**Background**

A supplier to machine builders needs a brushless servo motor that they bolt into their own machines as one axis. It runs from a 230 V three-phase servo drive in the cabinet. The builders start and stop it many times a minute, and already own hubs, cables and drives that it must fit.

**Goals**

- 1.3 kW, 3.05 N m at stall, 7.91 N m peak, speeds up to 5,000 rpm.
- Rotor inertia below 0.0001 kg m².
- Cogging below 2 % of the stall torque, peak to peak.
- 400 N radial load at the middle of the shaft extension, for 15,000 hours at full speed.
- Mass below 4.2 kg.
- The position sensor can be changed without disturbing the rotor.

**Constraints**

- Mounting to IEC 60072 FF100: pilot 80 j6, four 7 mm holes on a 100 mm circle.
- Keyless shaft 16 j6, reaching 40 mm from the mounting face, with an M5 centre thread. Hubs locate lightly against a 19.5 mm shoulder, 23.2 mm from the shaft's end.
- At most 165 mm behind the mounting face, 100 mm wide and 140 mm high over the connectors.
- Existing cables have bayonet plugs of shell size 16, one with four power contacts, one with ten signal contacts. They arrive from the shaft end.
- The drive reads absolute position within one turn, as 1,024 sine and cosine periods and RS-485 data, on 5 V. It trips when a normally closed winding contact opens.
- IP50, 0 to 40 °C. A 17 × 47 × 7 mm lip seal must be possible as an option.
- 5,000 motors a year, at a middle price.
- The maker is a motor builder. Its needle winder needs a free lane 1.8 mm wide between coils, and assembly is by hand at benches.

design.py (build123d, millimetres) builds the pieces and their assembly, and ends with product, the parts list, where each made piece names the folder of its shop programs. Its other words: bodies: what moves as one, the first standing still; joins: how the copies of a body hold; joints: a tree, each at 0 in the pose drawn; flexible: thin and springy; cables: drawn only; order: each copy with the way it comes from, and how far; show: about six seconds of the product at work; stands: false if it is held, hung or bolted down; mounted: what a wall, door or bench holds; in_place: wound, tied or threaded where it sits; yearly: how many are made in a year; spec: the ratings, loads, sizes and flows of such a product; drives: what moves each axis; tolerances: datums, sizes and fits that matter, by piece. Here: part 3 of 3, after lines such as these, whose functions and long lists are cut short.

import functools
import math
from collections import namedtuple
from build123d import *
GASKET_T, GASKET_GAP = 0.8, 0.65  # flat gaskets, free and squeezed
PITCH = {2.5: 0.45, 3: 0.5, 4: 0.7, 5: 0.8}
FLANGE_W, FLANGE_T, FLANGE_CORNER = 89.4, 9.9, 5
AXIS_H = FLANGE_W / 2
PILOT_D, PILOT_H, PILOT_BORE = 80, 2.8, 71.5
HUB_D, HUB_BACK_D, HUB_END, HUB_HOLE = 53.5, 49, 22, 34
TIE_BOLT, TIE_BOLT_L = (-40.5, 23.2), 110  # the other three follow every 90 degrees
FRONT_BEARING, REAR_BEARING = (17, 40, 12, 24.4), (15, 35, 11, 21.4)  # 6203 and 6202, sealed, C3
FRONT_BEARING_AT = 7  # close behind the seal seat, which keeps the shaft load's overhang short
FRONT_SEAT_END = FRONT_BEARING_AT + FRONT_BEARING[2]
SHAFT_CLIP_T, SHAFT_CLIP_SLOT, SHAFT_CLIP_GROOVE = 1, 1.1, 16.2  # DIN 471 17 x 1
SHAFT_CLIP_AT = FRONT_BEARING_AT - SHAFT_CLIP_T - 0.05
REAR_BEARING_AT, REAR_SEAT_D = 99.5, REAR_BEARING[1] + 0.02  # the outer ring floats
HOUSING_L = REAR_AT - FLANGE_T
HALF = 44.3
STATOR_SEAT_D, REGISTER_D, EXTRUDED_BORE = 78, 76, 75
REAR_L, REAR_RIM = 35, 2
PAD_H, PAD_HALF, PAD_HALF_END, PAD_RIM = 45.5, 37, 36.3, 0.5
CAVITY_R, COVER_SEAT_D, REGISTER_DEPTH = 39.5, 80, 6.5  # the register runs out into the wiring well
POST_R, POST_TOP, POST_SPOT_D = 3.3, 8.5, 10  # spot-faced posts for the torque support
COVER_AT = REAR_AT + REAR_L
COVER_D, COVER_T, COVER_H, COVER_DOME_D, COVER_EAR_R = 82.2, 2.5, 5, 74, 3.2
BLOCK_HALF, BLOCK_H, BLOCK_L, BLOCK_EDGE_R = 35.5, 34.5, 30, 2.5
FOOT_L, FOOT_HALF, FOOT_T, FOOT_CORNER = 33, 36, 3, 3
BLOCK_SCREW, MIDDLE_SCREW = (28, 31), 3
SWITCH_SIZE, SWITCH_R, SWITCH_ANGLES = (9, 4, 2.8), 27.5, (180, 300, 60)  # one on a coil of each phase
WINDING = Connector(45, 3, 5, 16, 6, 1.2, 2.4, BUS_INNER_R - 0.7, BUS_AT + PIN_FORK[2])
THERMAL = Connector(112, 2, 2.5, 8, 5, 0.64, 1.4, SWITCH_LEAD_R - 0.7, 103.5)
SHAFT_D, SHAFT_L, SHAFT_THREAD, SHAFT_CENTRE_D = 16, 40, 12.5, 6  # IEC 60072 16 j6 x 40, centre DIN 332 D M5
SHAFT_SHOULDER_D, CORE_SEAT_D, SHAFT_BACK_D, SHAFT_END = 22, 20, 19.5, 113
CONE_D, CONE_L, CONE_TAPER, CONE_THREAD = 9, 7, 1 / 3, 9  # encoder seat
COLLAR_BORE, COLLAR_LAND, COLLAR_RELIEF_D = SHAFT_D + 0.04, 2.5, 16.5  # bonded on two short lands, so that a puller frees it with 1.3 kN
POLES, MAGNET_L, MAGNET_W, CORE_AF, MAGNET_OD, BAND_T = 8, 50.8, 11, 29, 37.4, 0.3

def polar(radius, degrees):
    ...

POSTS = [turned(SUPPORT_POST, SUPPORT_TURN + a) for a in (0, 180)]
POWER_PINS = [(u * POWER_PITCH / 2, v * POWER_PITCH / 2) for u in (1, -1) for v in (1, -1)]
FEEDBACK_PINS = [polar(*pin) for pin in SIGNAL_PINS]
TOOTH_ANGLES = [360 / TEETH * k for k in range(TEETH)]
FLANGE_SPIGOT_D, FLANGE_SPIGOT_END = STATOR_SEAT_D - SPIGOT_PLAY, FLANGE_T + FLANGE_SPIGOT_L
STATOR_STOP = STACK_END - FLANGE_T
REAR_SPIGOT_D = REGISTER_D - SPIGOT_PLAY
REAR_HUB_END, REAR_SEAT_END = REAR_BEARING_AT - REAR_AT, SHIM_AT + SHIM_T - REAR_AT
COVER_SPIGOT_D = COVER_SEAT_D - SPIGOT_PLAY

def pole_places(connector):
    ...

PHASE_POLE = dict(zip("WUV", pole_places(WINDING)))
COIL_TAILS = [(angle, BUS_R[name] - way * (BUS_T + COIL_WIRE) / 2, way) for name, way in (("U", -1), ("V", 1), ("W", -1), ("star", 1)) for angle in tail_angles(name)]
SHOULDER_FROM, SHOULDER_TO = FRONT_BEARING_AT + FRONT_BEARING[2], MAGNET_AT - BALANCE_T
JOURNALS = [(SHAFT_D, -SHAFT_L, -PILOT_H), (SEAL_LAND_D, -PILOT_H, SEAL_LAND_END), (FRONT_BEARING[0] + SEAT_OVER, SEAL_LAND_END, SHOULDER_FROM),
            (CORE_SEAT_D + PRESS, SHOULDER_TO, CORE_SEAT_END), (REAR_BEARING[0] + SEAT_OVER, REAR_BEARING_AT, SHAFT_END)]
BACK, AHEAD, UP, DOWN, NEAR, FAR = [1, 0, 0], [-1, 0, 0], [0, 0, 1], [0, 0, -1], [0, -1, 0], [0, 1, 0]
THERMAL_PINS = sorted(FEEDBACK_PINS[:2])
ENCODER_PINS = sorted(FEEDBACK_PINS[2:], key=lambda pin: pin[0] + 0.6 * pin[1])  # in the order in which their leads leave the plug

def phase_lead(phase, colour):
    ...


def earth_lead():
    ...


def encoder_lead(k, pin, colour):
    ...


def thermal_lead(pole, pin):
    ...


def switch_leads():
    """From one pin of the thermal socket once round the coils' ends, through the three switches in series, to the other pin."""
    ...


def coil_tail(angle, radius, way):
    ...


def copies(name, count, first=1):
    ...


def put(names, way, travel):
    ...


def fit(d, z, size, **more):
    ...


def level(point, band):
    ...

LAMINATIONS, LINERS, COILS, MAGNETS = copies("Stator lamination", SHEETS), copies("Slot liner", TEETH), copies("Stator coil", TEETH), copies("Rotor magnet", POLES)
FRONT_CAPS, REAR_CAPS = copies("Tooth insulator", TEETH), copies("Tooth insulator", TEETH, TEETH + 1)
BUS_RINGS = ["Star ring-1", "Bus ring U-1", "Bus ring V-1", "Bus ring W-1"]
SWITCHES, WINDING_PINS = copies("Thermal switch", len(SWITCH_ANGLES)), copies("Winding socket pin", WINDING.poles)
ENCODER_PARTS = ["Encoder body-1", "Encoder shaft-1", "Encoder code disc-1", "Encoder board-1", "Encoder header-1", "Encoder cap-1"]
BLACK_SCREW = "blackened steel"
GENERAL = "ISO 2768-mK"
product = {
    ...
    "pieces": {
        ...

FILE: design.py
        "Earth lug": {"bought": "bare ring terminal 2.5 mm2, M4", "material": "copper, tinned", "finish": "tin", "grams": 1.2},
        "Earth lock washer": {"bought": "toothed lock washer DIN 6797 A 4.3", "material": "spring steel", "finish": "zinc steel", "grams": 0.12},
        "Tie bolt, thread lock": {"bought": f"long socket head cap screw M4 x {TIE_BOLT_L}, 12.9", "material": "alloy steel", "finish": BLACK_SCREW, "grams": 12,
                                  "threads": [{"male": True, "d": 4, "pitch": PITCH[4], "from": [0, 0, 20 - TIE_BOLT_L], "to": [0, 0, -TIE_BOLT_L]}]},
        "Centre screw, thread lock": {"bought": "ISO4762 M4x35", "finish": BLACK_SCREW},
        "Middle screw, thread lock": {"bought": "ISO4762 M3x30", "finish": BLACK_SCREW},
        "Encoder screw, thread lock": {"bought": "ISO7045 M2.5x5"},
        "Support screw, thread lock": {"bought": "ISO7045 M3x6"},
        "Earth screw": {"bought": "ISO7045 M4x8"},
        "Block screw, thread lock": {"bought": "ISO7045 M3x8", "finish": BLACK_SCREW},
        "Receptacle screw, thread lock": {"bought": "ISO7045 M3x8", "finish": BLACK_SCREW},  # the compound also seals the through threads
        "Cover screw, thread lock": {"bought": "ISO7045 M3x8", "finish": BLACK_SCREW},
    },
    "bodies": {
        "stator": ["Housing-1"],
        "rotor": ["Shaft-1", "Shaft collar-1", "Rotor core-1", *copies("Balancing ring", 2), *MAGNETS, "Rotor band-1", "Front bearing inner ring-1",
                  "Shaft circlip-1", "Rear bearing inner ring-1", "Encoder shaft-1", "Encoder code disc-1", "Centre screw, thread lock-1"],
    },
    "joins": [
        # the stack is not pressed but shrunk in, with the housing at 180 C; its last two sheets lie in the undercut
        *([sheet, "Housing-1", "press"] for sheet in LAMINATIONS[:-2]),
        ["Stator key pin-1", "Housing-1", "press"],
        *([a, b, "glue"] for a, b in zip(LAMINATIONS, LAMINATIONS[1:])),
        # liners, insulators and switches are held by the wire and then by the potting resin
        *([part, "Stator potting-1", "glue"] for part in ("Housing-1", *COILS, "Bus carrier-1", *BUS_RINGS)),
        *([liner, coil, "glue"] for liner, coil in zip(LINERS, COILS)),
        *([cap, coil, "glue"] for caps in (FRONT_CAPS, REAR_CAPS) for cap, coil in zip(caps, COILS)),
        *([cap, sheet, "glue"] for caps, sheet in ((FRONT_CAPS, LAMINATIONS[0]), (REAR_CAPS, LAMINATIONS[-1])) for cap in caps),
        *([switch, COILS[TOOTH_ANGLES.index(angle)], "glue"] for switch, angle in zip(SWITCHES, SWITCH_ANGLES)),
        # the carrier and its rings are bonded with epoxy; the coils' ends and the socket's pins are fused in the rings' forks
        *(["Bus carrier-1", cap, "glue"] for cap in REAR_CAPS),
        *([ring, "Bus carrier-1", "glue"] for ring in BUS_RINGS),
        *([pin, f"Bus ring {phase}-1", "weld"] for pin, phase in zip(WINDING_PINS, PHASE_POLE)),
        *([f"{name} socket-1", "Stator potting-1", "glue"] for name in ("Winding", "Thermal")),
        *([f"{name} plug-1", f"{name} socket-1", "snap"] for name in ("Winding", "Thermal")),
        *([part, "Shaft-1", "press"] for part in ("Rotor core-1", *copies("Balancing ring", 2), "Front bearing inner ring-1", "Rear bearing inner ring-1")),
        ["Bore circlip-1", "Front flange-1", "snap"],  # it springs into its groove, and wedges itself between the bevel and the bearing
        ["Shaft collar-1", "Shaft-1", "glue"],  # a slip fit with a medium retaining compound: it carries no torque
        *([magnet, other, "glue"] for magnet in MAGNETS for other in ("Rotor core-1", "Rotor band-1")),
        *([ring, other, "glue"] for ring in copies("Balancing ring", 2) for other in ("Rotor core-1", "Rotor band-1")),  # their press fit eases when hot
        ["Encoder plug-1", "Encoder header-1", "press"],  # a plug with a friction lock, which a hand pulls off
        *([label, "Housing-1", "glue"] for label in (*copies("Warning label", 2), "Rating plate-1")),
    ],
    "joints": [{"name": "shaft", "type": "hinge", "on": "stator", "moves": "rotor", "at": [0, 0, AXIS_H], "axis": [1, 0, 0]}],
    # the torque acts between all twelve coils and the eight magnets under the band
    "drives": [{"joint": "shaft", "by": ["Stator coil-1", "Rotor band-1"], "rated": 3.05, "peak": 7.91, "speed": 30000, "brake": False}],
    # Supply: both rails come from the servo drive, which also holds the fuses, the overload trip and the stop circuit (safe torque off).
    #   230 V three-phase, 9 A lasting and 29.5 A peak amplitude (6.4 and, for seconds, 21 A rms): power contacts, three leads of 1.5 mm2,
    #     winding plug and socket, bus rings U, V, W, four coils each, star ring.
    #   Earth: the fourth power contact, a lead of 1.5 mm2, the lug on the rear casting. Bare joint faces carry it on to housing, flange, cover and block,
    #     and conductive gaskets and the screws to both receptacles' shells, which take the cables' screens.
    #   5 V, 0.1 A: two feedback contacts to the encoder's plug; six more leads bring back its sine, cosine and data pairs.
    #   Three thermal switches in series: thermal socket and plug, two leads to the last two feedback contacts; the drive trips when one opens.
    #     Their caps, their double-insulated leads and the resin part them from the winding. There is no brake and no fan.
    # All leads are of FEP for 600 V and cut to length, with no slack: power rises on one side of the wiring well, signals on the other.
    "cables": [
        *(phase_lead(*phase) for phase in (("U", "brown plastic"), ("V", "black plastic"), ("W", "blue plastic"))),
        earth_lead(),
        *(encoder_lead(k, pin, colour) for k, (pin, colour) in
          enumerate(zip(ENCODER_PINS, ("red", "blue", "white", "brown", "pink", "black", "grey", "orange")))),
        *(thermal_lead(pole, pin) for pole, pin in zip(reversed(pole_places(THERMAL)), THERMAL_PINS)),
        *switch_leads(),
        *(coil_tail(*place) for place in COIL_TAILS),
    ],
    "order": [
        {"group": "wound stator", "steps": [
            {"put": LAMINATIONS[:1]},
            *(put(sheet, BACK, 5) for sheet in LAMINATIONS[1:]),
            put(LINERS, BACK, 60), put(FRONT_CAPS, AHEAD, 10), put(REAR_CAPS, BACK, 10),
            {"put": COILS, "in_place": "wound"},
            put(SWITCHES, BACK, 15), put("Bus carrier-1", BACK, 10), put(BUS_RINGS, BACK, 10),
            put(["Winding socket-1", *WINDING_PINS], BACK, 10), put(["Thermal socket-1", *copies("Thermal socket pin", THERMAL.poles)], BACK, 10)]},
        {"group": "rotor", "steps": [
            {"put": ["Shaft-1"]},
            *(put(part, BACK, 90) for part in ("Balancing ring-1", "Rotor core-1")),
            *(put(magnet, [0, *polar(1, 360 / POLES * k)], 15) for k, magnet in enumerate(MAGNETS)),
            put("Balancing ring-2", BACK, 35),
            {"put": ["Rotor band-1"], "in_place": "wound"},
            put(["Rear bearing inner ring-1", "Rear bearing outer ring-1"], BACK, 20)]},
        {"group": "rear end", "steps": [
            {"put": ["Rear casting-1"]}, put("Rear O-ring-1", AHEAD, 12), put("Shim ring-1", AHEAD, 20), put("Wave spring washer-1", AHEAD, 20)]},
        {"group": "front end", "steps": [
            {"put": ["Front flange-1"]}, put("Front O-ring-1", BACK, 15),
            put(["Front bearing inner ring-1", "Front bearing outer ring-1"], AHEAD, 30), put("Bore circlip-1", AHEAD, 15)]},
        {"group": "encoder", "steps": [{"put": ENCODER_PARTS}, put("Torque support-1", AHEAD, 25), put(copies("Encoder screw, thread lock", 2), AHEAD, 20)]},
        {"group": "cover", "steps": [{"put": ["Rear cover-1"]}, put("Cover O-ring-1", AHEAD, 10)]},
        # the block is wired on the bench: its leads end in three plugs and the earth lug
        {"group": "wired block", "steps": [
            {"put": ["Connector block-1"]}, put(copies("Receptacle gasket", 2), AHEAD, 10),
            *(put([f"{name} receptacle-1", f"{name} receptacle flange-1", f"{name} receptacle shell-1", *copies(f"{name} contact", len(pins))], AHEAD, 20)
              for name, pins in (("Power", POWER_PINS), ("Feedback", FEEDBACK_PINS))),
            put(copies("Receptacle screw, thread lock", 8), AHEAD, 25)]},
        # the key pin is pressed in first, against a gauge plug in the bore; its round side leads the stack's notch in while the hot housing is still loose
        {"put": ["Housing-1"]}, put("Stator key pin-1", DOWN, 10), put("@wound stator", AHEAD, 110),
        {"put": ["Stator potting-1"], "in_place": "poured"},
        put("@rear end", BACK, 25), put("@rotor", AHEAD, 110), put("@front end", AHEAD, 70),
        put(copies("Tie bolt, thread lock", 4), AHEAD, 125), put("Shaft circlip-1", AHEAD, 55),
        put("Block gasket-1", UP, 10), put("@wired block", UP, 20), put([*copies("Block screw, thread lock", 2), "Middle screw, thread lock-1"], UP, 45),
        # plugs and lug hang down into the encoder's room, which is still empty and open to the rear
        put(["Winding plug-1", *copies("Winding plug contact", WINDING.poles)], BACK, 12),
        put(["Thermal plug-1", *copies("Thermal plug contact", THERMAL.poles)], BACK, 12),
        {"put": ["Earth lug-1"], "path": [[3, 0, 0], [0, 0, -12], [30, 0, 0]]}, put("Earth lock washer-1", BACK, 35), put("Earth screw-1", BACK, 40),
        put("@encoder", BACK, 45), put("Centre screw, thread lock-1", BACK, 50), put(copies("Support screw, thread lock", 2), BACK, 30),
        put("Encoder plug-1", UP, 10), put("@cover", BACK, 15), put(copies("Cover screw, thread lock", 4), BACK, 15),
        put("Shaft collar-1", AHEAD, 45), put("Warning label-1", NEAR, 5), put("Warning label-2", FAR, 5), put("Rating plate-1", DOWN, 5),
    ],
    "show": [{"move": {"shaft": 180}, "seconds": 1}, {"move": {"shaft": 0}, "seconds": 1}, {"move": {"shaft": 2160}, "seconds": 3, "steady": True},
             {"move": {"shaft": 1800}, "seconds": 1}],
    "stands": False,
    "mounted": ["Front flange-1"],
    # the close lengths, with the shaft's cone gauged to 0.1 along its axis, keep the torque support within 0.4 of flat; it has room for 1.
    # The shaft circlip's groove is gauged to 0.03 from the bearing's shoulder.
    "tolerances": {
        "Front flange": {"general": GENERAL, "datums": [[HALF - 2, 0, 0], [PILOT_D / 2, 0, -PILOT_H / 2]],
                         "features": [fit(PILOT_D, -PILOT_H / 2, [-0.007, 0.012], ra=1.6),  # j6
                                      fit(FRONT_BEARING[1], FRONT_BEARING_AT + FRONT_BEARING[2] / 2, "H7", position=0.04, ra=0.8),
                                      fit(FLANGE_SPIGOT_D, FLANGE_T + 1, "js7"),
                                      level((HUB_HOLE / 2 + 1, 0, FRONT_SEAT_END), 0.05), level((HALF - 0.8, 0, FLANGE_T), 0.05)]},
        "Housing": {"general": GENERAL, "datums": [[0, HALF - 2, 0], [STATOR_SEAT_D / 2, 0, STATOR_STOP / 2]],
                    "features": [fit(STATOR_SEAT_D, STATOR_STOP / 2, "JS7"), fit(REGISTER_D, HOUSING_L - 4, "H7"), level((0, HALF - 2, HOUSING_L), 0.05)]},
        "Rear casting": {"general": GENERAL, "datums": [[0, HALF - 2, 0], [REAR_SPIGOT_D / 2, 0, -1]],
                         "features": [fit(REAR_SPIGOT_D, -1, "js7"), fit(REAR_SEAT_D, REAR_HUB_END / 2, "JS7", ra=0.8), fit(COVER_SEAT_D, REAR_L - 2, "H7"),
                                      *(level((x, y + 2.4, POST_TOP), 0.05) for x, y in POSTS)]},
        "Rear cover": {"general": GENERAL, "features": [fit(COVER_SPIGOT_D, -0.8, "js7")]},
        "Connector block": {"general": GENERAL, "datums": [[FOOT_L - 0.8, 0, 0]], "features": [level((BLOCK_SCREW[0] - 4, FOOT_HALF - 2, GASKET_GAP), 0.05)]},
        "Shaft": {"general": GENERAL, "datums": [[SHAFT_SHOULDER_D / 2 - 1, 0, SHOULDER_FROM], [JOURNALS[2][0] / 2, 0, SHOULDER_FROM - 5]],
                  "features": [fit(SHAFT_D, -SHAFT_L / 2, [-0.003, 0.008], position=0.035, ra=0.8),  # j6
                               *(fit(d, (z0 + z1) / 2, "js5") for d, z0, z1 in JOURNALS[2:]),
                               level((SHAFT_CLIP_GROOVE / 2 + 0.2, 0, SHAFT_CLIP_AT), 0.03), level((CONE_D / 2 + 1, 0, SHAFT_END), 0.05)]},
        "Shaft collar": {"general": GENERAL, "features": [fit(COLLAR_BORE, COLLAR_LAND / 2, "JS8")]},
        "Rotor core": {"general": GENERAL, "features": [fit(CORE_SEAT_D, MAGNET_L / 2, "JS6")]},
    },
    "spec": {
        "size": [SHAFT_L + COVER_AT + COVER_H, FLANGE_W, AXIS_H + PAD_H + BLOCK_H], "grams": 3700,
        "volts": 230, "watts": 1300, "ip": 50, "rpm": 5000, "celsius": [0, 40],
        "mates": [["Front flange-1", "PCD 100"], ["Shaft-1", "M5"]],
        "loads": [{"on": "Shaft-1", "newtons": 400, "way": DOWN, "at": [-SHAFT_L / 2, 0, AXIS_H]}, {"joint": "shaft", "newton_metres": 7.91}],
    },
}
